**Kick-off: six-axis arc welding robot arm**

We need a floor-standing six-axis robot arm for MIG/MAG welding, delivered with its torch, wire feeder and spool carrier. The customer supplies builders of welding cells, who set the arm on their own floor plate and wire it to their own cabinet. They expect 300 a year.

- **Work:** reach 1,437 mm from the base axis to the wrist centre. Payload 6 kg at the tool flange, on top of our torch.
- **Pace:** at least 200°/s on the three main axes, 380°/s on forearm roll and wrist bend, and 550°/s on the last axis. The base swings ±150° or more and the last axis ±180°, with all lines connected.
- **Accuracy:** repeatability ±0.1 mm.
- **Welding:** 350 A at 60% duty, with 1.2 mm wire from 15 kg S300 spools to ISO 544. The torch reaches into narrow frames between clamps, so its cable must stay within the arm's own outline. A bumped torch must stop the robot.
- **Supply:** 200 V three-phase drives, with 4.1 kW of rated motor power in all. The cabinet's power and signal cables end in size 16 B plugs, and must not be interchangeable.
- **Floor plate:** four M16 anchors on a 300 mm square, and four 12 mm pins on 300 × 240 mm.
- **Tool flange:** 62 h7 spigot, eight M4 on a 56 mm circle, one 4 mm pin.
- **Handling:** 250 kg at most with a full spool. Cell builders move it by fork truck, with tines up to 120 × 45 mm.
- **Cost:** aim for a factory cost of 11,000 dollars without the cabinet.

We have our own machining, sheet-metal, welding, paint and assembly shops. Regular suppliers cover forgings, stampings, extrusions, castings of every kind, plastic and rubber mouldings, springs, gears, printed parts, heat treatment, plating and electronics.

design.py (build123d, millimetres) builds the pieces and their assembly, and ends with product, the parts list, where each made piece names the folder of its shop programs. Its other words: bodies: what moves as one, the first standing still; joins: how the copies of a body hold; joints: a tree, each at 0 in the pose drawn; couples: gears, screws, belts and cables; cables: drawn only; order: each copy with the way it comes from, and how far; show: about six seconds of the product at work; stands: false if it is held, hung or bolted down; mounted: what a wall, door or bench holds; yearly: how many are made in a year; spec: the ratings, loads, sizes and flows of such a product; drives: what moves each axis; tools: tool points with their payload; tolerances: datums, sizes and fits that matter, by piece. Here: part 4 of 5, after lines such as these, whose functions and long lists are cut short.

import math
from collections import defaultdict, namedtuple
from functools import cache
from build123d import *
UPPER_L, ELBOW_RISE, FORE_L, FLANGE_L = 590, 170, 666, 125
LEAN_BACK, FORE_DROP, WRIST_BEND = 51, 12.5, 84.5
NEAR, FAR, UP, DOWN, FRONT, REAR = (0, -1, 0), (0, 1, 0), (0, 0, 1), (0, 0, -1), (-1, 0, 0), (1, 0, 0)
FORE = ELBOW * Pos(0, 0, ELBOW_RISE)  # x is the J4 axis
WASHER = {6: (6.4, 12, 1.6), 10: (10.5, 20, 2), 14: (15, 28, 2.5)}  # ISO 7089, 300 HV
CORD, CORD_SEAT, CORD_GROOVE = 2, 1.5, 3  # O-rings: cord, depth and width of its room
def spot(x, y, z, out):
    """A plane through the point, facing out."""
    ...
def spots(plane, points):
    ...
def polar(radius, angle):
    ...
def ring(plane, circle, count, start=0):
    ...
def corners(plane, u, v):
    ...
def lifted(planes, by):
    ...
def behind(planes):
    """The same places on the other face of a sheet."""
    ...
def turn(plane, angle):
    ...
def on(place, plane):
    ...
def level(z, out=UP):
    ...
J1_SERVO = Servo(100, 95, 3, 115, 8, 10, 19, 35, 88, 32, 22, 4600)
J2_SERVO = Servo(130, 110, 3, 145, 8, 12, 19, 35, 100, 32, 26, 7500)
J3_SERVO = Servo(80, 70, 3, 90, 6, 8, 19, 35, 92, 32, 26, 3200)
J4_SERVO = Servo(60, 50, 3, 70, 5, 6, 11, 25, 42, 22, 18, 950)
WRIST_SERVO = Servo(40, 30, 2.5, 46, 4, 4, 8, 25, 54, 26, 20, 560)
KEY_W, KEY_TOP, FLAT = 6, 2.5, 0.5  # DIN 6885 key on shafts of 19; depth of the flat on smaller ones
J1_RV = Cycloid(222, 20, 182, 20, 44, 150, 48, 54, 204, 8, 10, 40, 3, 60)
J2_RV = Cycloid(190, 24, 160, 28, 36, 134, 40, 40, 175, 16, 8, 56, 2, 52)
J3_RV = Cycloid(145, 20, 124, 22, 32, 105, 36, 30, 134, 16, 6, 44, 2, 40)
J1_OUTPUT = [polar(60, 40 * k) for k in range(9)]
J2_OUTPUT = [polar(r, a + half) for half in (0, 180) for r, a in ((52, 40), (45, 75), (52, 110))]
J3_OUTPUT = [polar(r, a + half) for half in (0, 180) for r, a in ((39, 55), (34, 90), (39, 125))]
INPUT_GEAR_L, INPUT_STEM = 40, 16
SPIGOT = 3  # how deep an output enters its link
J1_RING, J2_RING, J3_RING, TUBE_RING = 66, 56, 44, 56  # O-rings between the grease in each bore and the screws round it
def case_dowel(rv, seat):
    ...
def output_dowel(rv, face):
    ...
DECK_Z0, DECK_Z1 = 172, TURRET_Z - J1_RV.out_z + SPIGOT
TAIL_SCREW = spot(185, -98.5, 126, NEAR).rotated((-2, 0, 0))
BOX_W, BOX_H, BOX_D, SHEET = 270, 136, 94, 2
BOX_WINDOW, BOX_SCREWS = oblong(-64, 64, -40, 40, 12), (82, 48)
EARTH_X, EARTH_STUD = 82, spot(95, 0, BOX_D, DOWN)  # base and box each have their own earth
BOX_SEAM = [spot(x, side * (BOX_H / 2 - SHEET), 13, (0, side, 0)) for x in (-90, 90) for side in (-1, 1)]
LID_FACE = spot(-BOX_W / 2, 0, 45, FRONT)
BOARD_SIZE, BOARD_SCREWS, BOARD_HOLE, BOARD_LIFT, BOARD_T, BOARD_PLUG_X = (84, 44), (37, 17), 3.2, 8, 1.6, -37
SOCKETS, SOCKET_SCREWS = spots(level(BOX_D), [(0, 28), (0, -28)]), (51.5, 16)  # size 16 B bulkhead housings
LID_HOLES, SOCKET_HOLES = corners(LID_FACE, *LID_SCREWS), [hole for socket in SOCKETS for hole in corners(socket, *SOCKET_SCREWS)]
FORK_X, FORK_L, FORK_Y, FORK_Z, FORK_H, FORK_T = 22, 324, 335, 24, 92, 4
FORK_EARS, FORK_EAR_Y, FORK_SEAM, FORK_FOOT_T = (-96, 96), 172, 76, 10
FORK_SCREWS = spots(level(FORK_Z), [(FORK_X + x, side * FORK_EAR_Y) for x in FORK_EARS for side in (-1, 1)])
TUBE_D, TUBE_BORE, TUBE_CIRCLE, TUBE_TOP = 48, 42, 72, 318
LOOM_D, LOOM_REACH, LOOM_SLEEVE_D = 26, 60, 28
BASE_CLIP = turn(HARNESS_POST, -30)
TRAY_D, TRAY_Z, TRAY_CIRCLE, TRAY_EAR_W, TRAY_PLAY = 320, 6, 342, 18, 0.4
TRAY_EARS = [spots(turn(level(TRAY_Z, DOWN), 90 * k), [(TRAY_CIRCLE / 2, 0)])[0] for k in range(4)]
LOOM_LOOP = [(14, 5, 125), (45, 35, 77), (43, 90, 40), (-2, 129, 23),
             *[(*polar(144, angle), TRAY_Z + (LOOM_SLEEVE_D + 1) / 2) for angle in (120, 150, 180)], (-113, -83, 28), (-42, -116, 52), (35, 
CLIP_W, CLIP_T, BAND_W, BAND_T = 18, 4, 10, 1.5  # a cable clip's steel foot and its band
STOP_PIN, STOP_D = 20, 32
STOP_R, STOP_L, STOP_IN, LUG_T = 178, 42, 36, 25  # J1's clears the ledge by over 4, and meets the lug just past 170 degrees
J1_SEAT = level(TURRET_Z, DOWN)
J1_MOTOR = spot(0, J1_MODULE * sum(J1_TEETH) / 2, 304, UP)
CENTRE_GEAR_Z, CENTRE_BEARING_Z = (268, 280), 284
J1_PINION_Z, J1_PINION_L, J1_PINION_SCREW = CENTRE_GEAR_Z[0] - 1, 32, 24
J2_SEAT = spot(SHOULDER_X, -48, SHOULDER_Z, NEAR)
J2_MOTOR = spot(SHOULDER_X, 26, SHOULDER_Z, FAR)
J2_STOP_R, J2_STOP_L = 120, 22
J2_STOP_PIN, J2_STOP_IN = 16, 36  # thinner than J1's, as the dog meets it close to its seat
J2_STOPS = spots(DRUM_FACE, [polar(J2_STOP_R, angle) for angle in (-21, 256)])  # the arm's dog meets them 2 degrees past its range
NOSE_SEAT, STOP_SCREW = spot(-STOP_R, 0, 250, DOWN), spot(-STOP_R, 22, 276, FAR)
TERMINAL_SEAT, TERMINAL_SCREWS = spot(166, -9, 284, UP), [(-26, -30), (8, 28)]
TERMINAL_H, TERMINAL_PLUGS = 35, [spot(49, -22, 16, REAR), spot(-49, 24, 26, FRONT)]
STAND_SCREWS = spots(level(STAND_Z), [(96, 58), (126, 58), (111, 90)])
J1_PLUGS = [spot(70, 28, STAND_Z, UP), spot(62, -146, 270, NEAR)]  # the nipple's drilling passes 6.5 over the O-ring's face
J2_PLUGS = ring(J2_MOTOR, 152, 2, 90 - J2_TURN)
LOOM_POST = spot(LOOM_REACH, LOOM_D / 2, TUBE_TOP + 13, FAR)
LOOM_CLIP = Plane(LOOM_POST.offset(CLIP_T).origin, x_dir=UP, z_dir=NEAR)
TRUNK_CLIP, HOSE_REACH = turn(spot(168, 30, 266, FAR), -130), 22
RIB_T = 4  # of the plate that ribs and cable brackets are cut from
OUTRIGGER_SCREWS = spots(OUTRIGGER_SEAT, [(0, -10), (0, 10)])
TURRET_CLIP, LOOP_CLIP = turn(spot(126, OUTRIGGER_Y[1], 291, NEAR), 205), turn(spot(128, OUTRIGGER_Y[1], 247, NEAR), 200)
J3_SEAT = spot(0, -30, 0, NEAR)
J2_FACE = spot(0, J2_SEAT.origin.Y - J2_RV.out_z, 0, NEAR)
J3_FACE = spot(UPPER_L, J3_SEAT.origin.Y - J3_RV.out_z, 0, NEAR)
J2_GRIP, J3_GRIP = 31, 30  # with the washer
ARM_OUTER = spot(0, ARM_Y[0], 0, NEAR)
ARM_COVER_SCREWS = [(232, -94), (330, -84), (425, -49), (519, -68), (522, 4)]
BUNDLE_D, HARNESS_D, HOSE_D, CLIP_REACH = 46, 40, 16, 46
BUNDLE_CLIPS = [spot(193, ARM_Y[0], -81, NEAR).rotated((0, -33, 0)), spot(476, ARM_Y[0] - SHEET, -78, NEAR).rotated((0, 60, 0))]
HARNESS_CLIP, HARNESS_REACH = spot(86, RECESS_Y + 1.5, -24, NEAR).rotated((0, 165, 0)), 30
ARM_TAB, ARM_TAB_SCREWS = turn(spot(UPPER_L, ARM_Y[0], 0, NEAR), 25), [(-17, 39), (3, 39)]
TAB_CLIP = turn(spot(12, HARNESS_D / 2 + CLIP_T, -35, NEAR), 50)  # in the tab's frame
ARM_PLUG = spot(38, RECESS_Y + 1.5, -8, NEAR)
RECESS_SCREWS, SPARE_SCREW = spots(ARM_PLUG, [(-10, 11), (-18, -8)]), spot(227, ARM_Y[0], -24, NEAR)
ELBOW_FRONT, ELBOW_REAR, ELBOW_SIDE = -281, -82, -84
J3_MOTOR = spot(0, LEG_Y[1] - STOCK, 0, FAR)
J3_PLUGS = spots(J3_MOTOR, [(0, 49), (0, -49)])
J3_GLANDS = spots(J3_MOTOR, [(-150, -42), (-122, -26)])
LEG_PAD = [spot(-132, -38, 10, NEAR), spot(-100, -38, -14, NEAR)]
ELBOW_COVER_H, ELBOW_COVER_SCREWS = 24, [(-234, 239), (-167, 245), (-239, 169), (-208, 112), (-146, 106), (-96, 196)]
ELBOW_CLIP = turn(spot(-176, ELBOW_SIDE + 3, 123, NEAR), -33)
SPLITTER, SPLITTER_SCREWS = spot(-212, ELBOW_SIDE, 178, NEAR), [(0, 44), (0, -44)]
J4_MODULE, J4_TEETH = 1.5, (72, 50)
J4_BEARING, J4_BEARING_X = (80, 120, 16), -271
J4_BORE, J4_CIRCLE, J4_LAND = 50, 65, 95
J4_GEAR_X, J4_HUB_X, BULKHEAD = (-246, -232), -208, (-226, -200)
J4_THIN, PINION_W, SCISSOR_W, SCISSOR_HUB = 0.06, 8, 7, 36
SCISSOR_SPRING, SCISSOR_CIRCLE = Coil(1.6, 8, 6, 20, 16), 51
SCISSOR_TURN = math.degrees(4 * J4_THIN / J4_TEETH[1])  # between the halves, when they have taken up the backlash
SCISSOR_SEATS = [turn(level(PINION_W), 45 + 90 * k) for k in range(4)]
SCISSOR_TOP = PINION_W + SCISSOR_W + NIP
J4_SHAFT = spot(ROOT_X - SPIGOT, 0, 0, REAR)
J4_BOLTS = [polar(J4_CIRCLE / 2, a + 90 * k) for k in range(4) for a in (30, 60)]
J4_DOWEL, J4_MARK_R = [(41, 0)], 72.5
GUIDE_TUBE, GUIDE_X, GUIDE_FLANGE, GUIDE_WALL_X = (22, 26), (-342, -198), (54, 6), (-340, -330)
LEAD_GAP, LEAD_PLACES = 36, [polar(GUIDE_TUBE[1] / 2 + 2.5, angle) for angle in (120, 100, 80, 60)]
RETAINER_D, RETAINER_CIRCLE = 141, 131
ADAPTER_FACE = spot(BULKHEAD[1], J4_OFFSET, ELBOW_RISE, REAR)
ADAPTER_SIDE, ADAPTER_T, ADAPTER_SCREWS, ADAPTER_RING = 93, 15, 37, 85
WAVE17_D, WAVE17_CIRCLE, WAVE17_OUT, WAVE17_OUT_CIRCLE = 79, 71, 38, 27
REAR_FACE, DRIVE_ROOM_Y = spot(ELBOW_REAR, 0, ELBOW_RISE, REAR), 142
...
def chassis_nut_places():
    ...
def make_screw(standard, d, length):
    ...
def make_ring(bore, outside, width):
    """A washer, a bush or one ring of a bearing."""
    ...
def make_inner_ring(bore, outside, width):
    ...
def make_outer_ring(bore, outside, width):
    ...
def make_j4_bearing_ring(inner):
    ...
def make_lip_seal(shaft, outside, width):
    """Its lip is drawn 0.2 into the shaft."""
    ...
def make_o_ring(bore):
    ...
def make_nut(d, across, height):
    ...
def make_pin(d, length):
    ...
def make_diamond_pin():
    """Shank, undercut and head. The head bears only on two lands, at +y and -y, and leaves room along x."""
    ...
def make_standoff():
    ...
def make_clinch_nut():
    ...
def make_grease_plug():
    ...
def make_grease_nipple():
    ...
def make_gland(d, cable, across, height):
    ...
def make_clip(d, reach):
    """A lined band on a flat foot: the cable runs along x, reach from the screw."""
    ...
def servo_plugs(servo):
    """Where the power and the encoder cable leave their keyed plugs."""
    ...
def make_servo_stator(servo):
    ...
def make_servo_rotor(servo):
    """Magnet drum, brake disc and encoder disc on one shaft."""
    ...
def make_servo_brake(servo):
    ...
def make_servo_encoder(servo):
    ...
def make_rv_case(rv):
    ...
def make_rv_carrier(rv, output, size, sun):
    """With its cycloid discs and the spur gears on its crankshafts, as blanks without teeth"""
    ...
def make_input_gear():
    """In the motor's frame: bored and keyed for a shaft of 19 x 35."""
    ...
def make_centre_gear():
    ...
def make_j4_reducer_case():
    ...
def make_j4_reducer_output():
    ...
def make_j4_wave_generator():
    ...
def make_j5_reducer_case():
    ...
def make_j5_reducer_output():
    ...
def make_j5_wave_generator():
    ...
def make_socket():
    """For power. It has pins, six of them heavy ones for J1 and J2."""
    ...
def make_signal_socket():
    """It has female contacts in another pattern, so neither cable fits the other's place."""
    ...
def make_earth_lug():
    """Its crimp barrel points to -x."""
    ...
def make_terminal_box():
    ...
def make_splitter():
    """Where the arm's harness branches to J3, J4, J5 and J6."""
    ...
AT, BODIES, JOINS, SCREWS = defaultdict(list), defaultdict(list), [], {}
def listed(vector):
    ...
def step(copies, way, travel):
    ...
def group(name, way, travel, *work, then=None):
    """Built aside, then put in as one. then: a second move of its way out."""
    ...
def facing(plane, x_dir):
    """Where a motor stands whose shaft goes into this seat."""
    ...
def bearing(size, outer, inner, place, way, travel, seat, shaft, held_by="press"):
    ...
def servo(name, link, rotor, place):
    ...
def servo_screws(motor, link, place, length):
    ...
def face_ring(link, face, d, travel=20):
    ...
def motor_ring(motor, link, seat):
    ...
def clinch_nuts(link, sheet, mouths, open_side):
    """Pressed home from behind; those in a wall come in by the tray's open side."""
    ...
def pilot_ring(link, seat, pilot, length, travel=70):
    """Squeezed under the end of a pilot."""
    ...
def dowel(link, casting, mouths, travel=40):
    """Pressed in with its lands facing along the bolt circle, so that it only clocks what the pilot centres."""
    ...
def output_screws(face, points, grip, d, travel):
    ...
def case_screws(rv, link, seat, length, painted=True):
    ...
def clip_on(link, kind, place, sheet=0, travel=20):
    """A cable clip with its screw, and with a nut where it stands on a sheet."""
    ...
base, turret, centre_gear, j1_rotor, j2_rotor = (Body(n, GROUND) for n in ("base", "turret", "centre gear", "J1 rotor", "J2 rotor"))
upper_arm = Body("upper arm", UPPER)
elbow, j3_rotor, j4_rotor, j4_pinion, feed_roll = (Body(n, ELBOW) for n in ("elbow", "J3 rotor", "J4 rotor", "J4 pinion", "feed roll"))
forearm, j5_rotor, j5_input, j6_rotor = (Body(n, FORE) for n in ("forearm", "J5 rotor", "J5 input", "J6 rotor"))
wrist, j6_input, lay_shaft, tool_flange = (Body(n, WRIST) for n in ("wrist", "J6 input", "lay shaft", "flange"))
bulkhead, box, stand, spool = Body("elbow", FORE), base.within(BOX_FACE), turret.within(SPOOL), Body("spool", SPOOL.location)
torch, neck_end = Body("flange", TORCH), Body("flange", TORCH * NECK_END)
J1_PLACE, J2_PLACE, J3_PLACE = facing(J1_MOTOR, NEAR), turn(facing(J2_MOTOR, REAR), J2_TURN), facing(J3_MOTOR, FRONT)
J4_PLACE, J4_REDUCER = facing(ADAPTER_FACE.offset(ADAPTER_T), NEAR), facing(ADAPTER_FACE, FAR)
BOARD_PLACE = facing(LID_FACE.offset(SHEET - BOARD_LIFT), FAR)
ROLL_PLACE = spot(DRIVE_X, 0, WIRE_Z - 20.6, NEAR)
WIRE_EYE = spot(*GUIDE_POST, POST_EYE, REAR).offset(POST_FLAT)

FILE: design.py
def fit_base():
    lid = box.within(LID_FACE)
    pockets = [Plane((FORK_X, side * FORK_Y, FORK_Z), x_dir=(-side, 0, 0), z_dir=UP) for side in (-1, 1)]
    return [
        base.first("Base"),
        base.screws(6, 12, [TAIL_SCREW], "ISO7380", 130),
        *[group(f"fork pocket {k}", UP, 250, base.first("Fork foot", place), base.put("Fork pocket", UP, 20, place, weld=f"Fork foot-{k}"))
          for k, place in enumerate(pockets, 1)],
        base.screws(10, 30, lifted(FORK_SCREWS, FORK_FOOT_T)),
        group("box frame", box.way(UP), 30, box.first("Box frame"), clinch_nuts(box, "Box frame", BOX_SEAM, UP)),
        box.screws(6, 12, corners(level(SHEET), *BOX_SCREWS)),
        box.onto("Lock washer", 20, spot(EARTH_X, 0, 0, UP)),
        box.onto("Earth lug", 20, spot(EARTH_X, 0, 0.7, UP)),
        box.screws(6, 12, [spot(EARTH_X, 0, 1.7, UP)]),
        group("connector box", box.way(UP), 60,
              box.first("Connector box"),
              clinch_nuts(box, "Connector box", LID_HOLES + SOCKET_HOLES, DOWN),
              box.put("Earth stud", UP, 20, EARTH_STUD, press="Connector box-1"),
              *[box.onto(piece, 110, EARTH_STUD.offset(SHEET + z)) for piece, z in (("Lock washer", 0), ("Earth lug", 0.7), ("Nut M6", 1.7))]),
        box.screws(4, 8, lifted(BOX_SEAM, SHEET), "ISO7380"),
        box.onto("Socket", 40, SOCKETS[0]),
        box.onto("Signal socket", 40, SOCKETS[1]),
        box.screws(4, 10, lifted(SOCKET_HOLES, 4), travel=40),
        group("battery lid", lid.way(UP), 60,
              lid.first("Battery lid"),
              lid.put("Standoff", UP, 20, *corners(level(SHEET, DOWN), *BOARD_SCREWS), press="Battery lid-1"),
              box.onto("Battery board", 20, BOARD_PLACE),
              box.screws(3, 6, corners(BOARD_PLACE.offset(BOARD_T), *BOARD_SCREWS))),
        box.screws(4, 8, lifted(LID_HOLES, SHEET), "ISO7380")]


def fit_j1():
    pinion = Plane((0, J1_MOTOR.origin.Y, J1_PINION_Z), NEAR, UP)
    return [
        face_ring(base, level(DECK_Z1 - SPIGOT), J1_RING, 60),
        dowel(base, "Base", output_dowel(J1_RV, level(DECK_Z1 - SPIGOT)), 70),
        group("turret", UP, 120,
              turret.first("Turret"),
              turret.put("Seal 48x62x8", DOWN, 110, level(CENTRE_BEARING_Z + THIN_BEARING[2] + 10, DOWN), press="Turret-1"),
              # The gear covers its bearing, so the outer ring slides into the turret, with anaerobic retaining compound of medium strength
              group("centre gear", DOWN, 100,
                    centre_gear.first("J1 centre gear"),
                    bearing(6812, turret, centre_gear, level(CENTRE_BEARING_Z), UP, 20, "Turret-1", "J1 centre gear-1", held_by="glue")),
              pilot_ring(turret, J1_SEAT, J1_RV.pilot, J1_RV.pilot_l),
              dowel(turret, "Turret", case_dowel(J1_RV, J1_SEAT)),
              [step(turret.has("J1 reducer case", J1_SEAT) + base.has("J1 reducer carrier", J1_SEAT), DOWN, 100)],
              case_screws(J1_RV, turret, J1_SEAT, 35, painted=False),
              group("J1 stop", DOWN, 70, turret.first("Stop pin", NOSE_SEAT), turret.put("Stop bush", UP, 90, NOSE_SEAT, press="Stop pin-1")),
              turret.screws(6, 25, [STOP_SCREW])),
        base.screws(10, 40, spots(level(DECK_Z0, DOWN), J1_OUTPUT), travel=230),
        face_ring(base, level(DECK_Z0, DOWN), TUBE_RING, 190),
        group("centre tube", DOWN, 350,
              base.first("Centre tube", level(DECK_Z0)),
              base.onto("Tube bush", 20, level(TUBE_TOP), level(DECK_Z0 - 6, DOWN), press="Centre tube-1")),
        base.screws(5, 16, ring(level(DECK_Z0 - 6, DOWN), TUBE_CIRCLE, 4, 45), travel=200),
        clip_on(base, "Loom", BASE_CLIP, travel=130),
        base.onto("Loom tray", 20, level(TRAY_Z, DOWN)),
        base.onto("Tray screw, thread lock", 30, *lifted(TRAY_EARS, SHEET)),
        turret.put("Loom clip", FAR, 180, LOOM_CLIP),
        turret.screws(6, 16, [LOOM_POST.offset(CLIP_T)], "ISO7380", 160),
        clip_on(turret, "Hose", TRUNK_CLIP),
        pilot_ring(turret, J1_MOTOR, J1_SERVO.pilot, J1_SERVO.pilot_h, 260),
        group("J1 motor", UP, 320,
              [{"put": servo("J1", turret, j1_rotor, J1_PLACE)}],
              j1_rotor.put("J1 pinion", DOWN, 60, pinion),
              j1_rotor.within(pinion).screws(4, 6, [spot(0, J1_SERVO.shaft / 2 + 6, J1_PINION_SCREW, FAR)], "ISO4026")),
        servo_screws(J1_SERVO, turret, J1_PLACE, 20),
        turret.onto("Grease plug", 140, J1_PLUGS[0]),
        turret.onto("Grease nipple", 40, J1_PLUGS[1]),
        turret.onto("Terminal box", 50, TERMINAL_SEAT),
        turret.screws(4, 40, spots(TERMINAL_SEAT.offset(TERMINAL_H - 5), TERMINAL_SCREWS)),
        group("outrigger", NEAR, 40,
              turret.first("Outrigger"),
              clip_on(turret, "Harness", LOOP_CLIP, RIB_T),
              clip_on(turret, "Hose", TURRET_CLIP, RIB_T)),
        turret.screws(6, 16, lifted(OUTRIGGER_SCREWS, RIB_T), "ISO7380", 150)]


def fit_cycloid(name, rv, motor, link, casting, rotor, seat, output, motor_seat, place, lengths):
    """A reducer from one side of its casting; from the other the motor, with the input gear already screwed to its shaft."""
    unit = link.has(f"{name} reducer case", seat) + upper_arm.has(f"{name} reducer carrier", output.offset(-rv.out_z))
    return [
        pilot_ring(link, seat, rv.pilot, rv.pilot_l),
        dowel(link, casting, case_dowel(rv, seat), 80),
        [step(unit, link.way(NEAR), 130)],
        case_screws(rv, link, seat, lengths[0]),
        motor_ring(motor, link, motor_seat),
        group(f"{name} motor", link.way(FAR), 150,
              [{"put": servo(name, link, rotor, place)}],
              rotor.onto(f"{name} input gear", 40, place),
              rotor.screws(6, 25, [place.offset(INPUT_GEAR_L + 8)])),
        servo_screws(motor, link, place, lengths[1])]


def fit_j2():
    return [
        *fit_cycloid("J2", J2_RV, J2_SERVO, turret, "Turret", j2_rotor, J2_SEAT, J2_FACE, J2_MOTOR, J2_PLACE, (40, 25)),
        turret.onto("Grease plug", 200, *J2_PLUGS),
        turret.onto("J2 stop pin", 130, *lifted(J2_STOPS, -J2_STOP_IN), press="Turret-1"),
        *[turret.onto("J2 stop bush", 110, stop, press=f"J2 stop pin-{k}") for k, stop in enumerate(J2_STOPS, 1)],
        group("upper arm", NEAR, 100,
              upper_arm.first("Upper arm"),
              face_ring(upper_arm, facing(J2_FACE, REAR), J2_RING),
              face_ring(upper_arm, facing(J3_FACE, REAR), J3_RING),
              dowel(upper_arm, "Upper arm", output_dowel(J2_RV, facing(J2_FACE, REAR)) + output_dowel(J3_RV, facing(J3_FACE, REAR)))),
        output_screws(J2_FACE, J2_OUTPUT, J2_GRIP, 14, 110),
        upper_arm.screws(5, 10, [ARM_PLUG], "ISO7380", 50),
        upper_arm.screws(5, 10, [*RECESS_SCREWS, SPARE_SCREW], "ISO7380", 50, painted=True)]


def fit_j4():
    front, hub = spot(J4_BEARING_X, 0, 0, FRONT), spot(J4_HUB_X, 0, 0, REAR)
    output, top = turn(J4_REDUCER, 180 / J4_TEETH[1] - SCISSOR_TURN / 2), ADAPTER_FACE.offset(ADAPTER_T)
    pinion, lying = j4_pinion.within(output.offset(31)), spot(SCISSOR_CIRCLE / 2, -SCISSOR_SPRING.fitted / 2, 0, FAR)
    return [
        bulkhead.put("Seal 80x95x8", FRONT, 90, spot(BULKHEAD[0] + 12, 0, 0, FRONT), press="Elbow housing-1"),
        group("J4 shaft", elbow.way(FRONT), 100,
              forearm.first("J4 shaft", J4_SHAFT),
              group("J4 retainer", elbow.way(REAR), 50,
                    bulkhead.first("J4 retainer", front),
                    bulkhead.put("Seal 95x110x7", FRONT, 20, spot(J4_BEARING_X - 9.5, 0, 0, REAR), press="J4 retainer-1")),
              bearing("RB8016", bulkhead, forearm, spot(J4_BEARING_X, 0, 0, REAR), REAR, 40, "Elbow housing-1", "J4 shaft-1"),
              forearm.put("J4 gear", REAR, 20, spot(J4_BEARING_X + J4_BEARING[2], 0, 0, REAR)),
              forearm.screws(5, 50, ring(hub, J4_CIRCLE, 4))),
        bulkhead.screws(4, 16, ring(front.offset(5.5), RETAINER_CIRCLE, 8, 22.5)),
        group("J4 drive", elbow.way(REAR), 200,
              [{"put": elbow.has("J4 reducer case", J4_REDUCER) + j4_pinion.has("J4 flexspline", output)
                + j4_rotor.has("J4 wave generator", facing(ADAPTER_FACE, NEAR))}],
              elbow.onto("J4 adapter", 20, ADAPTER_FACE),
              elbow.screws(4, 16, ring(top.offset(-5), WAVE17_CIRCLE, 8, 22.5)),
              motor_ring(J4_SERVO, elbow, top),
              [step(servo("J4", elbow, j4_rotor, J4_PLACE), elbow.way(REAR), 40)],
              servo_screws(J4_SERVO, elbow, J4_PLACE, 16),
              j4_rotor.screws(4, 10, [J4_REDUCER.offset(12)], travel=45),
              pinion.put("J4 pinion", UP, 20),
              pinion.put("Scissor spring", UP, 20, *[on(seat, lying) for seat in SCISSOR_SEATS]),
              pinion.onto("J4 scissor gear", 20, turn(level(PINION_W), SCISSOR_TURN)),
              pinion.onto("Scissor plate", 20, level(SCISSOR_TOP)),
              pinion.screws(5, 25, ring(level(SCISSOR_TOP + SHEET), WAVE17_OUT_CIRCLE, 6)),
              face_ring(elbow, J4_REDUCER, ADAPTER_RING, 70)),
        elbow.screws(5, 25, corners(top, ADAPTER_SCREWS, ADAPTER_SCREWS), travel=150),
        elbow.onto("Grease plug", 30, *J4_PLUGS)]


def fit_elbow():
    tab, tab_holes = upper_arm.within(ARM_TAB), spots(Plane.XY, ARM_TAB_SCREWS)
    return [
        group("elbow", elbow.way(FAR), 120,
              elbow.first("Elbow housing"),
              *fit_j4(),
              *fit_cycloid("J3", J3_RV, J3_SERVO, elbow, "Elbow housing", j3_rotor, J3_SEAT, J3_FACE, J3_MOTOR, J3_PLACE, (35, 20)),
              elbow.onto("Grease plug", 170, *J3_PLUGS),
              elbow.onto("Gland M16", 30, *J3_GLANDS),
              elbow.screws(8, 12, LEG_PAD),
              elbow.onto("Splitter", 20, SPLITTER),
              elbow.screws(4, 10, spots(SPLITTER.offset(3), SPLITTER_SCREWS)),
              clip_on(elbow, "Hose", ELBOW_CLIP)),
        output_screws(J3_FACE, J3_OUTPUT, J3_GRIP, 10, 130),
        group("arm cover", NEAR, 60,
              tab.first("Tab bracket"),
              clinch_nuts(tab, "Tab bracket", tab_holes, DOWN),
              clip_on(tab, "Harness", TAB_CLIP, SHEET),
              upper_arm.onto("Arm cover", 20, ARM_OUTER),
              tab.screws(4, 8, lifted(tab_holes, SHEET), "ISO7380")),
        upper_arm.screws(4, 8, spots(ARM_OUTER.offset(SHEET), ARM_COVER_SCREWS), "ISO7380")]

def fit_wrist():
    sleeve, lay = CASE_FACE, spot(LAY_X, LAY_BEARING_Y, 0, NEAR)
    face, crown = spot(-FLANGE_L, 0, 0, REAR), spot(CROWN_X, 0, 0, REAR)
    black_ring = face.offset(FLANGE_SPIGOT[1])
    return group(
        "wrist", wrist.way(FAR), 130,
        wrist.first("Wrist housing"),
        wrist.onto("Guide bush", 170, spot(WALL_X[1], 0, 0, REAR)),
        wrist.onto("Wrist grommet", 110, spot(WALL_X[1], 0, 0, REAR)),
        wrist.onto("Washer 4.3x12", 90, *BUSH_SCREWS),
        wrist.screws(4, 6, lifted(BUSH_SCREWS, 1), "ISO7380", 90),
        group("lay shaft", wrist.way(NEAR), 40,
              lay_shaft.first("J6 pinion", lay.offset(-8)),
              bearing(6901, wrist, lay_shaft, lay, NEAR, 30, "Wrist housing-1", "J6 pinion-1"),
              lay_shaft.onto("J6 wheel", 25, lay.offset(6), press="J6 pinion-1"),
              bearing(688, wrist, lay_shaft, spot(LAY_X, CASE_Y, 0, NEAR), NEAR, 15, "Gear plate-1", "J6 pinion-1", held_by=None)),
        wrist.onto("Dowel 4x12", 20, *spots(CASE_FACE.offset(-6), CASE_DOWELS), press="Wrist housing-1"),
        group("gear plate", wrist.way(NEAR), 30,
              wrist.first("Gear plate"),
              wrist.put("Bearing sleeve", FAR, 60, sleeve),
              wrist.screws(3, 6, spots(facing(sleeve, REAR), SLEEVE_SCREWS), "ISO7380"),
              bearing(688, wrist, j6_input, sleeve, FAR, 15, "Bearing sleeve-1", "J6 input shaft-1"),
              bearing(688, wrist, j6_input, sleeve.offset(BEARING_SLEEVE_L - 5), NEAR, 15, "Bearing sleeve-1", "J6 input shaft-1"),
              j6_input.put("J6 input shaft", FAR, 70, sleeve.offset(-9))),
        wrist.screws(4, 12, spots(CASE_FACE.offset(GEAR_PLATE_T - 4.5), CASE_SCREWS)),
        group("flange", wrist.way(FRONT), 60,
              wrist.first("Bearing ring", black_ring),
              bearing(71812, wrist, tool_flange, black_ring.offset(10), FRONT, 30, "Bearing ring-1", "Flange shaft-1"),
              wrist.put("Seal 65x78x6", FRONT, 15, black_ring.offset(1), press="Bearing ring-1"),
              group("flange shaft", wrist.way(FRONT), 60,
                    tool_flange.first("Flange shaft", face),
                    torch.onto("Dowel 4x12", 20, *ring(level(-7), FLANGE_CIRCLE, 1), press="Flange shaft-1")),
              tool_flange.onto("Flange spacer", 40, crown.offset(-THIN_BEARING[2] - SPACER_L)),
              bearing(71812, wrist, tool_flange, crown.offset(-THIN_BEARING[2]), REAR, 25, "Bearing ring-1", "Flange shaft-1"),
              tool_flange.onto("Mesh shim", 15, crown),
              tool_flange.onto("Crown gear", 15, crown),
              tool_flange.onto("Seal 35x45x7", 20, crown.offset(CROWN_WEB - INNER_SEAL[2]), press="Crown gear-1"),
              tool_flange.screws(3, 20, ring(crown.offset(CROWN_WEB), CROWN_CIRCLE, 8, 22.5))),
        wrist.screws(4, 30, ring(facing(black_ring, FAR), RING_CIRCLE, 8, 22.5)),
        wrist.screws(6, 8, WRIST_PLUGS, "ISO4026"))  # the grease goes in by one and the air out by the other


def set_screw(body, place, flat, length=4):
    return body.within(place).screws(4, length, [spot(flat + length, 0, PULLEY_W / 2, REAR)], "ISO4026", 30)


def fit_belt_drive(name, belt, seat, plate, rotor, driven, flat, slots):
    """The wrist's pulley has its rim inside and the motor's outside, so the belt slides on between the two steps."""
    wheel, small = spot(-FORE_L, belt.y, 0, NEAR), facing(seat.offset(seat.origin.Y - belt.y + PULLEY_W), REAR)
    on_shaft = Plane(driven.frame.inverse() * FORE * wheel.location * Rot(0, 0, WRIST_BEND * (driven is j6_input)))
    return [
        driven.onto(f"{name} wrist pulley", 40, on_shaft),
        set_screw(driven, on_shaft, flat, 6),
        group(f"{name} motor", forearm.way(NEAR), 150,
              [{"put": servo("Wrist", forearm, rotor, seat)}],
              forearm.put("Motor plate", NEAR, 40, plate),
              servo_screws(WRIST_SERVO, forearm, seat, 8)),
        forearm.screws(4, 10, lifted(slots, PLATE_T), "ISO7380", 45),
        forearm.onto(f"{name} belt", 40, turn(wheel.offset((PULLEY_W - BELT_W) / 2), belt.angle)),
        rotor.put(f"{name} motor pulley", NEAR, 40, small),
        set_screw(rotor, small, WRIST_SERVO.shaft / 2 - FLAT)]


def fit_forearm():
    sleeve = elbow.within(SLEEVE_PLACE)
    unit = forearm.has("J5 reducer case", J5_SEAT) + wrist.has("J5 flexspline", spot(0, J5_SEAT.origin.Y, 0, NEAR))
    return [
        group("forearm", forearm.way(FRONT), 120,
              forearm.first("Forearm"),
              dowel(forearm, "Forearm", spots(J4_SHAFT, J4_DOWEL)),
              forearm.onto("Guide tube", 70, J4_SHAFT, press="Forearm-1"),
              [step(unit + j5_input.has("J5 wave generator", J5_SEAT), forearm.way(NEAR), 60)],
              forearm.screws(3, 20, ring(J5_SEAT.offset(WAVE20_T), WAVE20_CIRCLE, 8, 22.5)),
              fit_wrist(),
              wrist.screws(4, 40, spots(spot(0, -31, 0, FAR), CASE_BOLTS), travel=140),
              *fit_belt_drive("J5", J5_BELT, J5_MOTOR, facing(J5_MOTOR.offset(PLATE_T), FRONT), j5_rotor, j5_input,
                              WAVE20_SHAFT[1] / 2 - FLAT, PLATE_SCREWS[:3]),
              *fit_belt_drive("J6", J6_BELT, J6_MOTOR, J6_MOTOR, j6_rotor, j6_input, 4 - FLAT, PLATE_SCREWS[3:]),
              forearm.put("Forearm cover", NEAR, 30),
              forearm.screws(4, 16, spots(spot(0, BEAM_Y[0] - 8, 0, NEAR), COVER_SCREWS), travel=40)),
        forearm.screws(6, 90, spots(spot(J4_HUB_X, 0, 0, REAR), J4_BOLTS), travel=230),
        elbow.onto("Rear plate", 20, REAR_FACE),
        elbow.screws(6, 16, spots(REAR_FACE.offset(REAR_T - 6), REAR_SCREWS)),
        group("conduit sleeve", elbow.way(REAR), 20,
              sleeve.first("Conduit sleeve"),
              [step(sleeve.has("Cable plug") + sleeve.has("Power pin"), sleeve.way(DOWN), 140)],
              sleeve.onto(f"O-ring {PLUG_BORE}x{CORD}", 20, level(POWER_PIN_END - CORD_GROOVE / 2)),
              sleeve.onto("Liner head", 30, level(POWER_PIN_END)),
              sleeve.screws(6, PLUG_SCREW_L, PLUG_SCREWS),
              sleeve.onto("Hose nipple", 20, GAS_PORT)),
        elbow.screws(4, 12, ring(SLEEVE_PLACE.offset(5), SLEEVE_CIRCLE, 4, 45), travel=80),
        elbow.put("Elbow cover", NEAR, 30),
        elbow.screws(4, 12, spots(spot(0, ELBOW_SIDE - 4, 0, NEAR), ELBOW_COVER_SCREWS), travel=40)]


def fit_torch():
    return [
        torch.put("Torch adapter", UP, 20),
        torch.screws(4, 20, ring(level(13), FLANGE_CIRCLE, 8, 22.5)),
        torch.put("Shock sensor", UP, 30),
        torch.screws(5, 16, ring(level(ADAPTER_L + 8), SENSOR_CIRCLE, 4), travel=120),
        torch.onto(f"O-ring {NECK_D}x{CORD}", 60, level(NECK_RING_Z)),
        torch.put("Torch holder", UP, 80),
        torch.onto("Plastic screw", 30, HOLDER_SCREW),
        group("neck", torch.way(UP), 90,
              [{"put": torch.has("Torch neck", clamp="Shock sensor-1")}],
              [{"put": torch.has("Neck sleeve"), "along": "Torch neck-1"}]),
        torch.screws(6, 16, [NECK_SCREW], travel=60),
        neck_end.put("Diffuser", UP, 20),
        neck_end.put("Nozzle insulator", UP, 60),
        neck_end.put("Nozzle seat", UP, 60, level(NOZZLE_START, DOWN)),
        neck_end.onto("Contact tip", 20, level(DIFFUSER_END)),
        neck_end.put("Nozzle", UP, 100)]


def fit_feeder():
    floor, top = level(FEEDER_Z[0] + SHEET), level(FEEDER_Z[1])
    bar_ends = [spot(x, side * (FEEDER_Y + 1), BAR_SCREW_Z, (0, side, 0)) for side in (-1, 1) for x in BAR_X]
    handles = spots(top, [(x, 0) for x in HANDLE_X])
    cheeks = [spot(0, y, 0, NEAR) for y in (-BRACKET_W / 2, BRACKET_W / 2 + RIB_T)]
    return [
        group("feeder bracket", elbow.way(REAR), 160,
              elbow.first("Feeder bracket"),
              *[elbow.put("Bracket cheek", way, 20, place, weld="Feeder bracket-1") for way, place in zip((NEAR, FAR), cheeks)]),
        elbow.screws(6, 16, spots(REAR_FACE.offset(REAR_T + BRACKET_T), BRACKET_SCREWS)),
        [{"put": elbow.has("Sensor plug", on(SLEEVE_PLACE, SIGNAL_PORT)), "path": [elbow.way(move) for move in ((0, 0, -14), (160, -160, 0))]}],
        elbow.put("Feeder saddle", UP, 30),
        elbow.put("Feeder rail", UP, 30),
        elbow.screws(6, 12, lifted(RAIL_SCREWS, 2 * RAIL_T), "ISO7380"),
        group("feeder chassis", elbow.way(REAR), 40,  # lowered into the rail, and slid forward over the power pin
              elbow.first("Feeder chassis"),
              clinch_nuts(elbow, "Feeder chassis", chassis_nut_places(), UP),
              elbow.put("Insulator bar", DOWN, 30, *spots(level(FEEDER_Z[0]), [(x, 0) for x in BAR_X])),
              elbow.screws(6, 16, spots(floor, [(x, side * BAR_SCREW_Y) for x in BAR_X for side in (-1, 1)]), travel=200),
              elbow.onto("Socket flange", 20, *LIVE_PORTS[:2]),
              elbow.onto("Inlet flange", 20, LIVE_PORTS[2]),
              elbow.screws(4, 10, lifted(PORT_SCREWS[:2] + PORT_SCREWS[4:], PORT_T), "ISO7380"),
              elbow.onto("Fitting", 25, GAS_OUT, WIRE_INLET, GAS_IN),
              elbow.onto("Gland M12", 25, CONTROL_GLAND, SENSOR_GLAND),
              elbow.onto("Thin nut M12", 25, *behind([GAS_OUT, LIVE_PORTS[2].offset(SHEET), GAS_IN, CONTROL_GLAND, SENSOR_GLAND])),
              elbow.onto("Power stud", 40, POWER_STUD),
              elbow.onto("Torch socket", 40, TORCH_SOCKET, clamp="Power pin-1"),
              elbow.onto("Thin nut M20", 40, *behind(lifted(LIVE_PORTS[:2], SHEET))),
              elbow.onto("Socket hood", 60, TORCH_SOCKET),
              elbow.screws(4, 16, lifted(PORT_SCREWS[2:4], 2 * PORT_T)),
              then=elbow.way((0, 0, 120))),
        elbow.onto("Socket screw", 100, on(TORCH_SOCKET, SOCKET_SCREW)),
        elbow.onto("Washer M6", 20, *bar_ends),
        elbow.screws(6, 16, lifted(bar_ends, WASHER[6][2])),
        elbow.onto("Drive insulator", 200, DRIVE_FLOOR),
        elbow.screws(4, 20, spots(DRIVE_SEAT, PAD_SCREWS), travel=190),
        [step(elbow.has("Wire drive", DRIVE_SEAT) + feed_roll.has("Feed roll", ROLL_PLACE), elbow.way(UP), 200)],
        elbow.screws(5, 12, spots(DRIVE_SEAT.offset(5), DRIVE_SCREWS), travel=190),
        elbow.onto("Gas valve", 200, VALVE_SEAT),
        elbow.screws(4, 8, spots(VALVE_SEAT.offset(3), VALVE_SCREWS), travel=190),
        group("feeder lid", elbow.way(UP), 200,
              elbow.first("Feeder lid"),
              clinch_nuts(elbow, "Feeder lid", spots(DOOR_FACE, DOOR_SCREWS), DOWN),
              elbow.onto("Handle", 20, *handles),
              elbow.screws(5, 10, [Plane(h.location * foot.offset(SHEET).location) for h in handles for foot in HANDLE_FEET], travel=200)),
        elbow.screws(4, 8, lid_screw_places(FEEDER_Y), "ISO7380"),
        elbow.onto("Feeder door", 20, DOOR_FACE),
        elbow.onto("Thumb screw", 20, *spots(DOOR_FACE.offset(SHEET), DOOR_SCREWS))]


def fit_spool():
    back, inside = level(-STAND_T, DOWN), spot(*SPOOL_SCREW, COVER_PLAY + COVER_T, UP)
    spring_seat = level(BRAKE_Z + 3)
    spring_end = spring_seat.offset(BRAKE_SPRING.fitted)
    return [
        group("spool stand", FAR, 200,
              stand.first("Spool stand"),
              turret.put("Stand rib", NEAR, 170, *STAND_RIBS, weld="Spool stand-1"),
              stand.put("Spool cover", UP, 30, level(COVER_PLAY)),
              stand.put("Spindle", UP, 70),
              stand.onto("Clamp washer", 20, back),
              stand.screws(10, 20, [back.offset(4)]),
              stand.onto("Guide post", 30, spot(*GUIDE_POST, 0, UP)),
              stand.screws(8, 25, [spot(*GUIDE_POST, -STAND_T, DOWN)]),
              stand.onto("Fitting", 30, WIRE_EYE),
              stand.screws(8, 20, [spot(*SPOOL_SCREW, -STAND_T, DOWN)]),
              stand.onto("Washer 8.4x24", 70, inside),
              stand.onto("Thin nut M8", 70, inside.offset(2))),
        turret.screws(8, 25, lifted(STAND_SCREWS, STAND_T), travel=300),
        stand.onto("Brake stud", 30, level(BRAKE_Z + 41)),
        spool.put("Spool hub", UP, 130),
        spool.screws(5, 8, [spot(*DRIVE_PIN, SPOOL_Z, UP)], travel=130),
        stand.onto("Washer 10.5x30", 70, level(KEEPER_Z + HUB_PLAY)),
        stand.onto("Thin nut M10", 70, level(KEEPER_Z + HUB_PLAY + 2.5)),
        stand.onto("Brake washer", 50, level(BRAKE_Z)),
        stand.onto("Brake spring", 50, spring_seat),
        stand.onto("Washer M10", 30, spring_end),
        stand.onto("Lock nut M10", 30, spring_end.offset(WASHER[10][2])),
        group("spool", spool.way(UP), 130,
              spool.first("Spool", level(SPOOL_Z)),
              [{"put": spool.has("Wire coil", level(SPOOL_Z + 8), linked="Spool-1"), "in_place": "wound"}]),
        spool.onto("Hub cap", 30, level(SPOOL_END))]


def fit_clips():
    return [
        *[clip_on(upper_arm, "Bundle", place, travel=50) for place in BUNDLE_CLIPS],
        clip_on(upper_arm, "Harness", HARNESS_CLIP, travel=50)]


STAGES = (fit_base, fit_j1, fit_j2, fit_elbow, fit_forearm, fit_torch, fit_feeder, fit_spool, fit_clips)
ORDER = [s for stage in STAGES for work in stage() for s in work]


# ================================================================ cables
# The ties that only bunch the leads inside the links are left out


def cable(d, finish, *runs):
    """Each run is a body and its points; a plane in place of a point is a plug, bore or clip that sets the direction."""
    stops = [(body, p) for body, *points in runs for p in points]
    at = [Vector(body.point(*(p.origin if isinstance(p, Plane) else p))) for body, p in stops]
    through = []
    for k, (body, p) in enumerate(stops):
        before, after = at[k] - at[max(k - 1, 0)], at[min(k + 1, len(at) - 1)] - at[k]
        way = before * (after.length**2 or 1) + after * (before.length**2 or 1)
        if isinstance(p, Plane):
            axis = Vector(body.way(p.z_dir))
            way = axis * axis.dot(way)
        through.append([body.name, listed(at[k]), listed(way.normalized())])
    return {"d": d, "finish": finish, "through": through}


def tie(bundle, k, finish, beside=0):
    """A band round a cable, at one of its points or so far beside it."""
    body, at, way = bundle["through"][k]
    ends = [listed(Vector(at) + Vector(way) * (beside + along)) for along in (-4, 4)]
    return {"d": bundle["d"] + 3, "finish": finish, "through": [[body, end, way] for end in ends]}


def sleeved(core, *runs):
    """A grey sleeve over these runs of a cable, padded out to the size of its clips."""
    places = [at for _, at, _ in cable(HARNESS_D, "", *runs)["through"]]
    return {"d": HARNESS_D, "finish": "#c4c2bc fabric", "through": [stop for stop in core["through"] if stop[1] in places]}


def plug(motor, place, which):
    return on(place, servo_plugs(motor)[which])


def held(clip, d, reach=CLIP_REACH):
    return on(clip, spot(0, reach, d / 2 + CLIP_T, REAR))


@cache
def loom_sections(count=14):
    """Planes across the loom, from the clip in the base round the loop into the centre tube, with no twist between them."""
    clip, sections = held(BASE_CLIP, LOOM_D, LOOM_REACH), [level(DECK_Z0 + 6)]
    path = Edge.make_spline([sections[0].origin, *map(Vector, LOOM_LOOP), clip.origin], tangents=[Vector(DOWN), clip.z_dir], scale=False)
    for k in range(1, count + 1):
        way = -path.tangent_at(k / count)
        sections.append(Plane(path.position_at(k / count), x_dir=sections[-1].y_dir.cross(way), z_dir=way))
    return sections[::-1]


def from_socket(which, across, in_window, radius, angle):
    """From a socket's insert through the base's window and clip, round the loop and up to the turret's clip, at that place in the loom."""
    row, (x, y) = SOCKETS[which].origin.Y, polar(radius, angle)
    return [(box, spot(across, row, BOX_D - 14, UP), (in_window, 0.6 * row, -10)),
            (base, *[spots(section, [(x, y)])[0] for section in loom_sections()]),
            (turret, spot(x, y, LOOM_POST.origin.Z + BAND_W / 2, UP))]


def branch(z, which):
    """A plug of the splitter: power in its outer row, encoders in the inner one."""
    return on(SPLITTER, spot(12, z, 13.5 - 9 * which, REAR))


def to_wrist_motor(z, which, hole, *last):
    """From the splitter in a slack loop to the elbow's rear, forward outside the guide tube through J4, up into the forearm's hump."""
    (y, rise), loop = LEAD_PLACES[hole], 6 * hole
    return [(elbow, branch(z, which), (-168 - 6 * which, -82 + 4 * which, 178 + z), (-133 + loop, -61, 185 + z / 2),
             (-128 + loop, -38 + hole, 196 + loop), (-152, -18 + 2 * hole, 200 + loop)),
            (forearm, spot(GUIDE_X[1], y, rise, REAR), spot(-292, y, rise + 3, REAR), (-319, y, rise + 16), *last)]


BLACK, GREY, GREEN, EARTH, ORANGE = "black rubber", "#55585c plastic", "#2f7d46 plastic", "#a8c832 plastic", "#e8960c fabric"
LOWER_LOOP = [(turret, (211, 35, 253), (247, -14, 229), (232, -90, 225), (185, -158, 228), held(LOOP_CLIP, HARNESS_D, HARNESS_REACH)),
              (turret, (54, -212, 200), (-36, -241, 200)),
              (turret, (-105, -224, 226), (-130, -192, 290), (-113, -195, 376)),
              (upper_arm, (38, -176, -64), held(HARNESS_CLIP, HARNESS_D, HARNESS_REACH), (112, -155, -49))]
IN_ARM = [(upper_arm, (165, -135, -44), (330, -131, -50), (480, -128, -45), (530, -122, -29))]
UPPER_LOOP = [(upper_arm, (562, -131, -14), held(on(ARM_TAB, TAB_CLIP), HARNESS_D, HARNESS_REACH)),
              (elbow, spot(0, -178, 0, NEAR), (-15, -234, 27), (-74, -242, 84), (-107, -192, 101))]
INTO_ELBOW = [(elbow, (-114, -143, 107), (-128, -111, 120), held(ELBOW_CLIP, HOSE_D, HOSE_REACH), on(SPLITTER, spot(12, -26, 9, REAR)))]
FEEDER_LOOP = [(upper_arm, (556, -188, -120), (596, -180, -214)),
               (elbow, (187, -165, -249), (290, -145, -254), (394, -118, -180), (456, -95, -83), (491, -76, 22), (500, -64, 104))]
# The wire's conduit is 1880 long, for the 1730 from spool to feeder at full reach
WIRE_LOOP = [(elbow, (412, 330, -406), (605, 460, -469), (782, 570, -418), (861, 570, -254), (804, 440, -68), (664, 230, 91), (516, 55, 185))]
BUNDLE_END = (elbow, (482, -59, 146), (448, -56, 174))
DRIVE_PLUG = on(ROLL_PLACE, spot(30, 0, 60, REAR))
ALONG_ARM = [(upper_arm, (380, -193, -2), (462, -193, -12), held(BUNDLE_CLIPS[1], BUNDLE_D)), *FEEDER_LOOP]
DARK_LEAD = [(turret, on(TERMINAL_SEAT, TERMINAL_PLUGS[0]), (242, -70, 296), (200, -146, 286), held(TURRET_CLIP, HOSE_D, HOSE_REACH),
              (72, -198, 238), (9, -267, 208), (-48, -284, 196), (-90, -273, 220), (-92, -246, 280), (-61, -212, 348)),
             (upper_arm, (105, -190, -96), (200, -218, -72), (270, -220, -44), (331, -224, -14), (401, -226, 20), (474, -226, 24),
              (506, -226, -14), (478, -222, -50), (417, -205, -61), (337, -186, -58), (250, -188, -44))]
CONTROL_LEAD = (elbow, (456, -54, 174), (481, -35, 233), (498, -12, 274), (470, 14, 294), (410, 6, 252), CONTROL_GLAND.offset(22))
# The torch cable bows beside the forearm by as much as a straight wrist takes up
THROUGH_WRIST = [(forearm, *[spot(x, 0, 0, REAR) for x in GUIDE_X[::-1]], (-424, 32, 4), (-502, 64, 11), (-579, 40, 25), (-606, 20, 17)),
                 (wrist, spot(-70, 0, 1.5, REAR))]
LINER_START = SLEEVE_PLACE.offset(POWER_PIN_END - 4)
# The trunk for J3 to J6: its encoder cores come from the lower socket, and are drawn with the power cores as one cable
TRUNK = cable(TRUNK_D, "#b4b3ae plastic", *from_socket(0, -14, 10, 5, -70), (turret, (12, 6, 375), (49, 31, 397), (129, 54, 355)),
              (turret, held(TRUNK_CLIP, HOSE_D, HOSE_REACH)), *LOWER_LOOP, *IN_ARM, *UPPER_LOOP, *INTO_ELBOW)
LOWER_SLEEVE = sleeved(TRUNK, *LOWER_LOOP)
BUNDLE = cable(BUNDLE_D, ORANGE, (base, (90, -560, 24), (78, -478, 100), (42, -402, 172)), (turret, (-4, -332, 244), (-29, -266, 316)),
               (upper_arm, (75, -212, -129), held(BUNDLE_CLIPS[0], BUNDLE_D), (286, -192, -11)), *ALONG_ARM, BUNDLE_END)

CABLES = [
    cable(9, BLACK, *from_socket(0, 14, 32, 8.5, 63), (turret, Plane((12, 24, 361), z_dir=(1, 2, 1)), plug(J1_SERVO, J1_PLACE, 0))),
    cable(6, GREEN, *from_socket(1, 24, 26, 10, 110), (turret, (-9, 32, 375), plug(J1_SERVO, J1_PLACE, 1))),
    cable(9, BLACK, *from_socket(0, 28, 52, 8.5, 157),
          (turret, (-11, 17, 364), (-22, 35, 375), (-48, 53, 384), (-79, 72, 441), plug(J2_SERVO, J2_PLACE, 0))),
    cable(6, GREEN, *from_socket(1, 12, 18, 10, 203),
          (turret, (-18, 5, 360), (-52, 55, 372), (-68, 86, 422), (-83, 110, 478), plug(J2_SERVO, J2_PLACE, 1))),
    cable(6, GREY, *from_socket(1, -12, -38, 10, 17), (turret, (36, 7, 364), (69, 13, 353), on(TERMINAL_SEAT, TERMINAL_PLUGS[1]))),
    TRUNK,
    # A loose, greased sleeve of polyamide braid lets the loop roll and slide on the tray and along the base's wall
    cable(LOOM_SLEEVE_D, "black fabric", (base, *loom_sections()[1:-1])),
    LOWER_SLEEVE,
    sleeved(TRUNK, *UPPER_LOOP),
    cable(4, EARTH, (box, spot(EARTH_X - 18, 0, 3.2, REAR), (38, 10, 28), spot(32, SOCKETS[0].origin.Y, BOX_D - 14, UP))),
    cable(4, EARTH, (box, on(EARTH_STUD, spot(-18, 0, SHEET + 3.2, REAR)), (56, -2, 70), (44, 2, 48), (24, 14, 50), spot(16, 20, BOX_D - 14, UP))),

    cable(5, BLACK, (box, on(BOARD_PLACE, spot(BOARD_PLUG_X, 0, 9, UP)), (-85, -36, 43), (-44, -30, 50), spot(-30, -28, BOX_D - 14, UP))),
    *[cable(d, finish, (elbow, branch(-9, k), (-160 - 6 * k, -70, 172 + z), (-164 + 10 * k, -14, 128), (-154 + 20 * k, -2, 72 - 12 * k),
                        gland.offset(-9), gland.offset(25), (-112 + 16 * k, 128 + 26 * k, 4 + 12 * k), plug(J3_SERVO, J3_PLACE, k)))
      for k, (d, finish, z, gland) in enumerate(zip((8, 6), (BLACK, GREEN), (-12, -4), J3_GLANDS))],
    *[cable(5, finish, (elbow, branch(4, k), (-150 + 16 * k, -66, 176), (-132 + 20 * k, 0, 164 - 6 * k), plug(J4_SERVO, J4_PLACE, k)))
      for k, finish in enumerate((BLACK, GREEN))],
    *[cable(5, finish, *to_wrist_motor(17, k, k, (-328 - 5 * k, 11 * k - 1, 62 - 4 * k), plug(WRIST_SERVO, J6_MOTOR, k)))
      for k, finish in enumerate((BLACK, GREEN))],
    *[cable(5, finish, *to_wrist_motor(30, k, 2 + k, (-352, 14 + 8 * k, 44), (-383, 26 + 4 * k, 56 - 5 * k), plug(WRIST_SERVO, J5_MOTOR, k)))
      for k, finish in enumerate((BLACK, GREEN))],
    # Welding: the bundle from the welder, the leads at the feeder, the wire, and the torch cable through J4, J5 and J6
    BUNDLE,
    cable(HOSE_D, GREY, *DARK_LEAD),
    cable(16, GREY, (elbow, (452, -56, 172), POWER_STUD.offset(30))),
    cable(10, "#1f7fd8 plastic", (elbow, (452, -58, 170), (438, -56, 217), (428, -54, 258), GAS_IN.offset(FITTING_L))),
    cable(10, "#b9bbbd plastic", CONTROL_LEAD),
    cable(6, GREY, (elbow, CONTROL_GLAND.offset(22), CONTROL_GLAND.offset(-10), (262, -38, 200), DRIVE_PLUG)),
    cable(4, GREY, (elbow, CONTROL_GLAND.offset(-8), (300, -28, 210), on(VALVE_SEAT, spot(14, 0, 46, REAR)))),
    cable(6, "#1f7fd8 plastic", (elbow, GAS_IN.offset(-22), (288, -67, 251), (306, -72, 198), (307, -63, 160), on(VALVE_SEAT, spot(26, 0, 20, REAR)))),
    cable(6, "#1f7fd8 plastic", (elbow, on(VALVE_SEAT, spot(-26, 0, 20, REAR)), GAS_OUT.offset(-22))),
    cable(LEAD_D, BLACK, (elbow, POWER_STUD.offset(-STUD_TAIL), (242, -47, 210), (177, -69, 234), (105, -55, 217),
                          on(TORCH_SOCKET, spot(-LEAD_D / 2, 0, 9 - STUD_TAIL, REAR)))),
    cable(6, BLACK, (elbow, GAS_OUT.offset(FITTING_L), (-14, -64, 153), (-44, -58, 184), on(SLEEVE_PLACE, GAS_PORT.offset(NIPPLE_L)))),
    cable(10, "#8d9094 plastic", (stand, WIRE_EYE.offset(FITTING_L)), (turret, (570, 286, 488), (626, 290, 528)), *WIRE_LOOP,
          (elbow, WIRE_INLET.offset(FITTING_L))),
    cable(1.2, "copper", (stand, (10, -128.6, POST_EYE), (130, -88, POST_EYE), WIRE_EYE.offset(-26), WIRE_EYE.offset(FITTING_L))),
    cable(1.2, "copper", (elbow, WIRE_INLET.offset(FITTING_L), LINER_START)),
    # Liners lead the wire from the inlet to the drive, from there to the power pin, and through cable and torch to the contact tip
    *[cable(4, "white plastic", (elbow, port, spot(DRIVE_X + x, 0, WIRE_Z, REAR)))
      for port, x in ((WIRE_INLET, 40), (SLEEVE_PLACE.offset(POWER_PIN_END + LINER_HEAD_T), -40))],
    cable(3.5, "steel", (elbow, LINER_START, SLEEVE_PLACE.offset(-REAR_T)), *THROUGH_WRIST,
          (torch, level(10), level(NECK_START), level(NECK_KNEE - 20)), (neck_end, level(20 - NECK_LEG), level(44))),
    cable(1.2, "copper", (neck_end, level(44), level(NOZZLE_END + STICK_OUT))),
    cable(CONDUIT_D, BLACK, (elbow, SLEEVE_PLACE.offset(-REAR_T)), *THROUGH_WRIST, (torch, level(10))),
    # The shock sensor's pair: in the dark lead, the bundle and the control lead to the feeder, out under its rail to the cable plug
    cable(5, "#9a9da0 plastic", *DARK_LEAD, (upper_arm, (238, -190, -27), (244, -192, -5), (286, -192, 3)), *ALONG_ARM, (elbow, (478, -58, 144)),
          CONTROL_LEAD, (elbow, CONTROL_GLAND.offset(-10), (313, -36, 238), (313, -56, 238), SENSOR_GLAND.offset(-10), SENSOR_GLAND.offset(22),
                         (389, -72, 225), (401, -76, 189), (384, -62, 148), (354, -46, 116), (336, -48, 88), (296, -68, 84), (100, -70, 88),
                         (39, -68, 76), (2, -65, 94), (-10, -62, 134), (-22, -44, 156), (-46, -14, 159),
                         on(SLEEVE_PLACE, SIGNAL_PORT.offset(SIGNAL_PLUG_L)))),
    # and from there as two control cores in the torch cable
    cable(3, GREY, (elbow, on(SLEEVE_PLACE, spot(0, -7, -REAR_T, UP))), *THROUGH_WRIST, (torch, spot(7, 0, 10, UP))),
    # The free ends of two spare air lines, without their run inside the grey sleeves
    cable(8, "#d0202a plastic", (elbow, (-104, -204, 108), (-122, -186, 111), (-146, -178, 108), (-176, -178, 94))),
    cable(8, "#1f7fd8 plastic", (elbow, (-104, -204, 100), (-122, -186, 102), (-150, -178, 94), (-182, -178, 72))),
    *[tie(LOWER_SLEEVE, 4, "black plastic", side * (BAND_W + 1)) for side in (-1, 1)],
    # A tie binds the wrist motors' leads on the guide tube's rear end, so that their loop takes J4's twist
    cable(2, "white plastic", (forearm, *[(GUIDE_X[1] - 5, *polar(GUIDE_TUBE[1] / 2 + (6 if 60 <= angle <= 120 else 1), angle))
                                          for angle in (-85, -65, -25, 15, 60, 90, 120, 165, 205, 245, 270)])),
    tie(BUNDLE, -3, "white plastic"),
    tie(BUNDLE, -1, "white plastic", -10),
    # A strap holds the bundle's end to the feeder's rail
    cable(5, "#9a9da0 fabric", (elbow, (452, -70, 154), (RAIL_X[1] + 6, -80, 120), (RAIL_X[1] - 40, -82, 110))),
]


# ================================================================ the product


def placed(name, piece):
    return [place * piece for place in AT[name]]


if __name__ == "__main__":
    assembly = Compound(children=[
        AT["Base"][0] * make_base(),  # Base-1
        *placed("Fork foot", make_fork_foot()),  # Fork foot
        *placed("Fork pocket", make_fork_pocket()),  # Fork pocket
        AT["Box frame"][0] * make_box_frame(),  # Box frame-1
        *placed("Clinch nut M4", make_clinch_nut()),  # Clinch nut M4
        *placed("Lock washer", make_ring(6.4, 11, 0.7)),  # Lock washer
        *placed("Earth lug", make_earth_lug()),  # Earth lug
        AT["Connector box"][0] * make_connector_box(),  # Connector box-1
        AT["Earth stud"][0] * make_pin(6, 12),  # Earth stud-1
        *placed("Nut M6", make_nut(6, 10, 5.2)),  # Nut M6
        AT["Socket"][0] * make_socket(),  # Socket-1
        AT["Signal socket"][0] * make_signal_socket(),  # Signal socket-1
        AT["Battery lid"][0] * make_battery_lid(),  # Battery lid-1
        *placed("Standoff", make_standoff()),  # Standoff
        AT["Battery board"][0] * make_battery_board(),  # Battery board-1
        AT["O-ring 64x2"][0] * make_o_ring(64),  # O-ring 64x2-1
        AT["Turret"][0] * make_turret(),  # Turret-1
        AT["Seal 48x62x8"][0] * make_lip_seal(48, 62, 8),  # Seal 48x62x8-1
        AT["Bearing 6812 outer"][0] * make_outer_ring(*THIN_BEARING),  # Bearing 6812 outer-1
        AT["Bearing 6812 inner"][0] * make_inner_ring(*THIN_BEARING),  # Bearing 6812 inner-1
        AT["O-ring 177x2"][0] * make_o_ring(177),  # O-ring 177x2-1
        AT["J1 reducer case"][0] * make_rv_case(J1_RV),  # J1 reducer case-1
        AT["J1 reducer carrier"][0] * make_rv_carrier(J1_RV, J1_OUTPUT, 10, 66),  # J1 reducer carrier-1
        AT["J1 centre gear"][0] * make_centre_gear(),  # J1 centre gear-1
        *placed("Diamond pin 6x16", make_diamond_pin()),  # Diamond pin 6x16
        AT["Stop pin"][0] * make_stop_pin(),  # Stop pin-1
        AT["Stop bush"][0] * make_ring(STOP_PIN - 0.4, STOP_D, STOP_L),  # Stop bush-1
        *placed("O-ring 54x2", make_o_ring(54)),  # O-ring 54x2
        AT["Centre tube"][0] * make_centre_tube(),  # Centre tube-1
        *placed("Tube bush", make_tube_bush()),  # Tube bush
        *placed("Loom clip", make_clip(LOOM_D, LOOM_REACH)),  # Loom clip
        AT["Loom tray"][0] * make_loom_tray(),  # Loom tray-1
        *placed("Tray screw, thread lock", make_screw("ISO7380", 5, 10)),  # Tray screw, thread lock
        AT["Outrigger"][0] * make_outrigger(),  # Outrigger-1
        *placed("Harness clip", make_clip(HARNESS_D, HARNESS_REACH)),  # Harness clip
        AT["O-ring 90x2"][0] * make_o_ring(90),  # O-ring 90x2-1
        AT["J1 stator"][0] * make_servo_stator(J1_SERVO),  # J1 stator-1
        AT["J1 brake"][0] * make_servo_brake(J1_SERVO),  # J1 brake-1
        AT["J1 encoder"][0] * make_servo_encoder(J1_SERVO),  # J1 encoder-1
        AT["J1 rotor"][0] * make_servo_rotor(J1_SERVO),  # J1 rotor-1
        AT["J1 pinion"][0] * make_j1_pinion(),  # J1 pinion-1
        *placed("Grease plug", make_grease_plug()),  # Grease plug
        AT["Grease nipple"][0] * make_grease_nipple(),  # Grease nipple-1
        AT["Terminal box"][0] * make_terminal_box(),  # Terminal box-1
        AT["J2 reducer case"][0] * make_rv_case(J2_RV),  # J2 reducer case-1
        AT["J2 reducer carrier"][0] * make_rv_carrier(J2_RV, J2_OUTPUT, 14, INPUT_STEM),  # J2 reducer carrier-1
        AT["O-ring 155x2"][0] * make_o_ring(155),  # O-ring 155x2-1
        AT["J2 input gear"][0] * make_input_gear(),  # J2 input gear-1
        AT["O-ring 114x2"][0] * make_o_ring(114),  # O-ring 114x2-1
        AT["J2 stator"][0] * make_servo_stator(J2_SERVO),  # J2 stator-1
        AT["J2 brake"][0] * make_servo_brake(J2_SERVO),  # J2 brake-1
        AT["J2 encoder"][0] * make_servo_encoder(J2_SERVO),  # J2 encoder-1
        AT["J2 rotor"][0] * make_servo_rotor(J2_SERVO),  # J2 rotor-1
        *placed("J2 stop pin", make_pin(J2_STOP_PIN, J2_STOP_IN + J2_STOP_L + 2)),  # J2 stop pin
        *placed("J2 stop bush", make_ring(J2_STOP_PIN - 0.4, STOP_D, J2_STOP_L)),  # J2 stop bush
        AT["Upper arm"][0] * make_upper_arm(),  # Upper arm-1
        *placed("Washer M14", make_ring(*WASHER[14])),  # Washer M14
        *placed("Washer M10", make_ring(*WASHER[10])),  # Washer M10
        AT["O-ring 42x2"][0] * make_o_ring(42),  # O-ring 42x2-1
        AT["Elbow housing"][0] * make_elbow_housing(),  # Elbow housing-1
        AT["Seal 80x95x8"][0] * make_lip_seal(80, 95, 8),  # Seal 80x95x8-1
        AT["J4 shaft"][0] * make_j4_shaft(),  # J4 shaft-1
        AT["J4 retainer"][0] * make_j4_retainer(),  # J4 retainer-1
        AT["Seal 95x110x7"][0] * make_lip_seal(95, 110, 7),  # Seal 95x110x7-1
        AT["Bearing RB8016 outer"][0] * make_j4_bearing_ring(inner=False),  # Bearing RB8016 outer-1
        AT["Bearing RB8016 inner"][0] * make_j4_bearing_ring(inner=True),  # Bearing RB8016 inner-1
        AT["J4 gear"][0] * make_j4_gear(),  # J4 gear-1
        AT["J4 reducer case"][0] * make_j4_reducer_case(),  # J4 reducer case-1
        AT["J4 flexspline"][0] * make_j4_reducer_output(),  # J4 flexspline-1
        AT["J4 wave generator"][0] * make_j4_wave_generator(),  # J4 wave generator-1
        AT["J4 adapter"][0] * make_j4_adapter(),  # J4 adapter-1
        AT["O-ring 83x2"][0] * make_o_ring(83),  # O-ring 83x2-1
        AT["J4 stator"][0] * make_servo_stator(J4_SERVO),  # J4 stator-1
        AT["J4 brake"][0] * make_servo_brake(J4_SERVO),  # J4 brake-1
        AT["J4 encoder"][0] * make_servo_encoder(J4_SERVO),  # J4 encoder-1
        AT["J4 rotor"][0] * make_servo_rotor(J4_SERVO),  # J4 rotor-1
        AT["J4 pinion"][0] * make_j4_pinion(),  # J4 pinion-1
        *placed("Scissor spring", make_scissor_spring()),  # Scissor spring
        AT["J4 scissor gear"][0] * make_j4_scissor_gear(),  # J4 scissor gear-1
        AT["Scissor plate"][0] * make_scissor_plate(),  # Scissor plate-1
        AT["J3 reducer case"][0] * make_rv_case(J3_RV),  # J3 reducer case-1
        AT["J3 reducer carrier"][0] * make_rv_carrier(J3_RV, J3_OUTPUT, 10, INPUT_STEM),  # J3 reducer carrier-1
        AT["O-ring 119x2"][0] * make_o_ring(119),  # O-ring 119x2-1
        AT["J3 input gear"][0] * make_input_gear(),  # J3 input gear-1
        AT["O-ring 74x2"][0] * make_o_ring(74),  # O-ring 74x2-1
        AT["J3 stator"][0] * make_servo_stator(J3_SERVO),  # J3 stator-1
        AT["J3 brake"][0] * make_servo_brake(J3_SERVO),  # J3 brake-1
        AT["J3 encoder"][0] * make_servo_encoder(J3_SERVO),  # J3 encoder-1
        AT["J3 rotor"][0] * make_servo_rotor(J3_SERVO),  # J3 rotor-1
        *placed("Gland M16", make_gland(16, 8, 19, 25)),  # Gland M16
        AT["Splitter"][0] * make_splitter(),  # Splitter-1
        AT["Tab bracket"][0] * make_tab_bracket(),  # Tab bracket-1
        AT["Arm cover"][0] * make_arm_cover(),  # Arm cover-1
        AT["J5 reducer case"][0] * make_j5_reducer_case(),  # J5 reducer case-1
        AT["J5 flexspline"][0] * make_j5_reducer_output(),  # J5 flexspline-1
        AT["Forearm"][0] * make_forearm(),  # Forearm-1
        AT["Guide tube"][0] * make_guide_tube(),  # Guide tube-1
        AT["J5 wave generator"][0] * make_j5_wave_generator(),  # J5 wave generator-1
        AT["Wrist housing"][0] * make_wrist_housing(),  # Wrist housing-1
        AT["Guide bush"][0] * make_guide_bush(),  # Guide bush-1
        AT["Wrist grommet"][0] * make_wrist_grommet(),  # Wrist grommet-1
        *placed("Washer 4.3x12", make_ring(4.3, 12, 1)),  # Washer 4.3x12
        AT["J6 pinion"][0] * make_j6_pinion(),  # J6 pinion-1
        AT["Bearing 6901 outer"][0] * make_outer_ring(12, 24, 6),  # Bearing 6901 outer-1
